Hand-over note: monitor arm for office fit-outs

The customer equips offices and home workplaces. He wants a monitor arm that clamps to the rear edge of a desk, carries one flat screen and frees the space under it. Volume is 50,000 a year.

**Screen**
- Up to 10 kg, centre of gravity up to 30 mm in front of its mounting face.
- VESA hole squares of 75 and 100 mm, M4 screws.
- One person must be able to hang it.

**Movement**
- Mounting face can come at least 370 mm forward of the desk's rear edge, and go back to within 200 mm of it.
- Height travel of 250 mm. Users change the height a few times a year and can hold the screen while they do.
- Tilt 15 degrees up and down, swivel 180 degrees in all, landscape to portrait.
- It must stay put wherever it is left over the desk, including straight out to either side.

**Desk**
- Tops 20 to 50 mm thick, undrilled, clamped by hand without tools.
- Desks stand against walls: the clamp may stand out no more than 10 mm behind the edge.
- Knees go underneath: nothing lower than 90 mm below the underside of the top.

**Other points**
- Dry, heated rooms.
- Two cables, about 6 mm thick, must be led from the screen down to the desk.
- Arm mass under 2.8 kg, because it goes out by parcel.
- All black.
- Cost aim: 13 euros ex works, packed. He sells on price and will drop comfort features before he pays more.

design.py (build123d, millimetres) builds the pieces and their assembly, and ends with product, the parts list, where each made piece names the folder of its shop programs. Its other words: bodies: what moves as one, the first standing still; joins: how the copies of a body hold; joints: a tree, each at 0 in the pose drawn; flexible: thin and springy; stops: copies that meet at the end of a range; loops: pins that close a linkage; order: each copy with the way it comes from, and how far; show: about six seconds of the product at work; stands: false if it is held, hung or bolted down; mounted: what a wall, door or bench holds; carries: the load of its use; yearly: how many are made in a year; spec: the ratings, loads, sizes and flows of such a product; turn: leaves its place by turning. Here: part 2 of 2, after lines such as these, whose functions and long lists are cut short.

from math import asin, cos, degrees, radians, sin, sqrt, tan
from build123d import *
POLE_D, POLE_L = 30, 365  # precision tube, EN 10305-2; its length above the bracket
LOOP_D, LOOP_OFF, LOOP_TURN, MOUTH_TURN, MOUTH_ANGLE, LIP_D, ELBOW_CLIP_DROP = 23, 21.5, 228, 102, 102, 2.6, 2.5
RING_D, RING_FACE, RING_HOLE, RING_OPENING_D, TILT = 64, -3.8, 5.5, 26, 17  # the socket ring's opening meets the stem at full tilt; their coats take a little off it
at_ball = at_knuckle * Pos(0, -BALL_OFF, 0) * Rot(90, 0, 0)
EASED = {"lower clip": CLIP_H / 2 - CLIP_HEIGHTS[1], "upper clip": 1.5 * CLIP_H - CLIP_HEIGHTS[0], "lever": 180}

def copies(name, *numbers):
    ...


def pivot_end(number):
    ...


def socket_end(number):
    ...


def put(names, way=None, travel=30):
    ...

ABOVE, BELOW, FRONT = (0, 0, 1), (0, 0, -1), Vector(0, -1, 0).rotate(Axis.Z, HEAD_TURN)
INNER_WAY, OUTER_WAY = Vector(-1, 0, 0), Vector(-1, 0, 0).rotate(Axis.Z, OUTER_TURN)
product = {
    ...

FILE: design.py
    "order": [
        {"group": "clamp screw", "steps": [put("Clamp screw-1"), put("Knob-1", BELOW, 15)]},  # moulded over it, not pushed on
        {"group": "inner link", "steps": [
            put("Link tube-1"), put("Shoulder boss-1", -INNER_WAY), put("Boss-1", INNER_WAY),  # then welded, reamed and coated
            put("Pivot pin-1", ABOVE, 35), put(["Shoulder bush-1"], ABOVE, 15), put(["Shoulder bush-2", "Boss cap-1"], BELOW, 15)]},
        {"group": "outer link", "steps": [
            put("Link tube-2"), put("Boss-2", -OUTER_WAY), put("Boss-3", OUTER_WAY),
            put(["Plain bush-1", "Pivot bush-2"], ABOVE), put(["Pivot bush-1", "Plain bush-2"], BELOW)]},
        {"group": "plate", "steps": [put("VESA plate-1"), put(copies("Clinch nut", 1, 2, 3), FRONT, 15)]},
        {"group": "head", "steps": [
            put("Knuckle-1"), put("Pivot pin-2", BELOW, 35),
            *[put(copy, FRONT) for copy in ("Socket ring-1", "Rear ball half-1", "Front ball half-1", "Washer-2", "Ball screw, thread lock-1", "@plate")],
            *[put(list(three), -FRONT) for three in zip(socket_end(1), socket_end(2), socket_end(3))]]},
        {"group": "arm", "steps": [
            put("Collar-1"), put("Lever nut-1", (-1, 0, 0), 20), put("Washer-1", (1, 0, 0), 20), put(["Lever stud-1", "Lever handle-1"], (1, 0, 0), 40),
            put("@inner link", (0, -1, 0)), put("Thrust washer-1", (0, -1, 0)), put("Shoulder bolt-1", ABOVE, 60), *[put(copy, BELOW) for copy in pivot_end(3)],
            put("@outer link", ABOVE, 50), *[put(copy, ABOVE) for copy in ("Keyed washer-1", *pivot_end(1), "Boss cap-2")],
            put("@head", ABOVE, 50), *[put(copy, BELOW) for copy in ("Keyed washer-2", *pivot_end(2), "Boss cap-3")],
            put("Elbow clip-1", Vector(-1, 0, 0).rotate(Axis.Z, LOOP_TURN + MOUTH_TURN))]},
        put("Clamp bracket-1"), put("Pole-1", ABOVE),  # then welded and coated
        put("Pole cap-1", ABOVE, 15), put("Desk pad-1", BELOW, 5),
        put("@clamp screw", BELOW, 50), put("Tip washer-1", ABOVE, 8), put("Pressure plate-1", ABOVE, 8), put("E-clip-1", (-1, 0, 0), 8),
        put("Pole clip-2", ABOVE, POLE_L), put("Pole clip-1", ABOVE, POLE_L), put("@arm", ABOVE, 200),
    ],
    "show": [
        {"move": {"lever": EASED["lever"]}, "seconds": 0.5},
        {"move": {"height.slide": 70}, "seconds": 1},
        {"move": {"lever": 0}, "seconds": 0.5},
        {"move": {"shoulder": 125, "elbow": -125}, "seconds": 1.8},
        {"move": {"head.tilt": TILT}, "seconds": 0.6},
        {"move": {"head.tilt": 0, "head.turn": 90}, "seconds": 1},
        {"move": {"knob": 1440}, "seconds": 1, "steady": True},
    ],
    "carries": [{"on": ["VESA plate-1"], "newtons": 100}],
    "stands": False,
    "mounted": ["Clamp bracket-1"],
    "spec": {
        "mates": [["VESA plate-1", "VESA 75"], ["VESA plate-1", "VESA 100"]],
        "work": [{"drive": "knob", "by": "hand", "out": "pad", "travel": 55, "newtons": 1500}],  # holds the arm swung out sideways
        "loads": [
            {"on": "VESA plate-1", "newtons": 100, "way": list(BELOW), "at": list((at_ball * Pos(0, 0, 50)).position)},  # a 10 kg screen
            {"joint": "knob", "newton_metres": 3},  # a firm hand on each
            {"joint": "lever", "newtons": 100},
        ],
    },
}
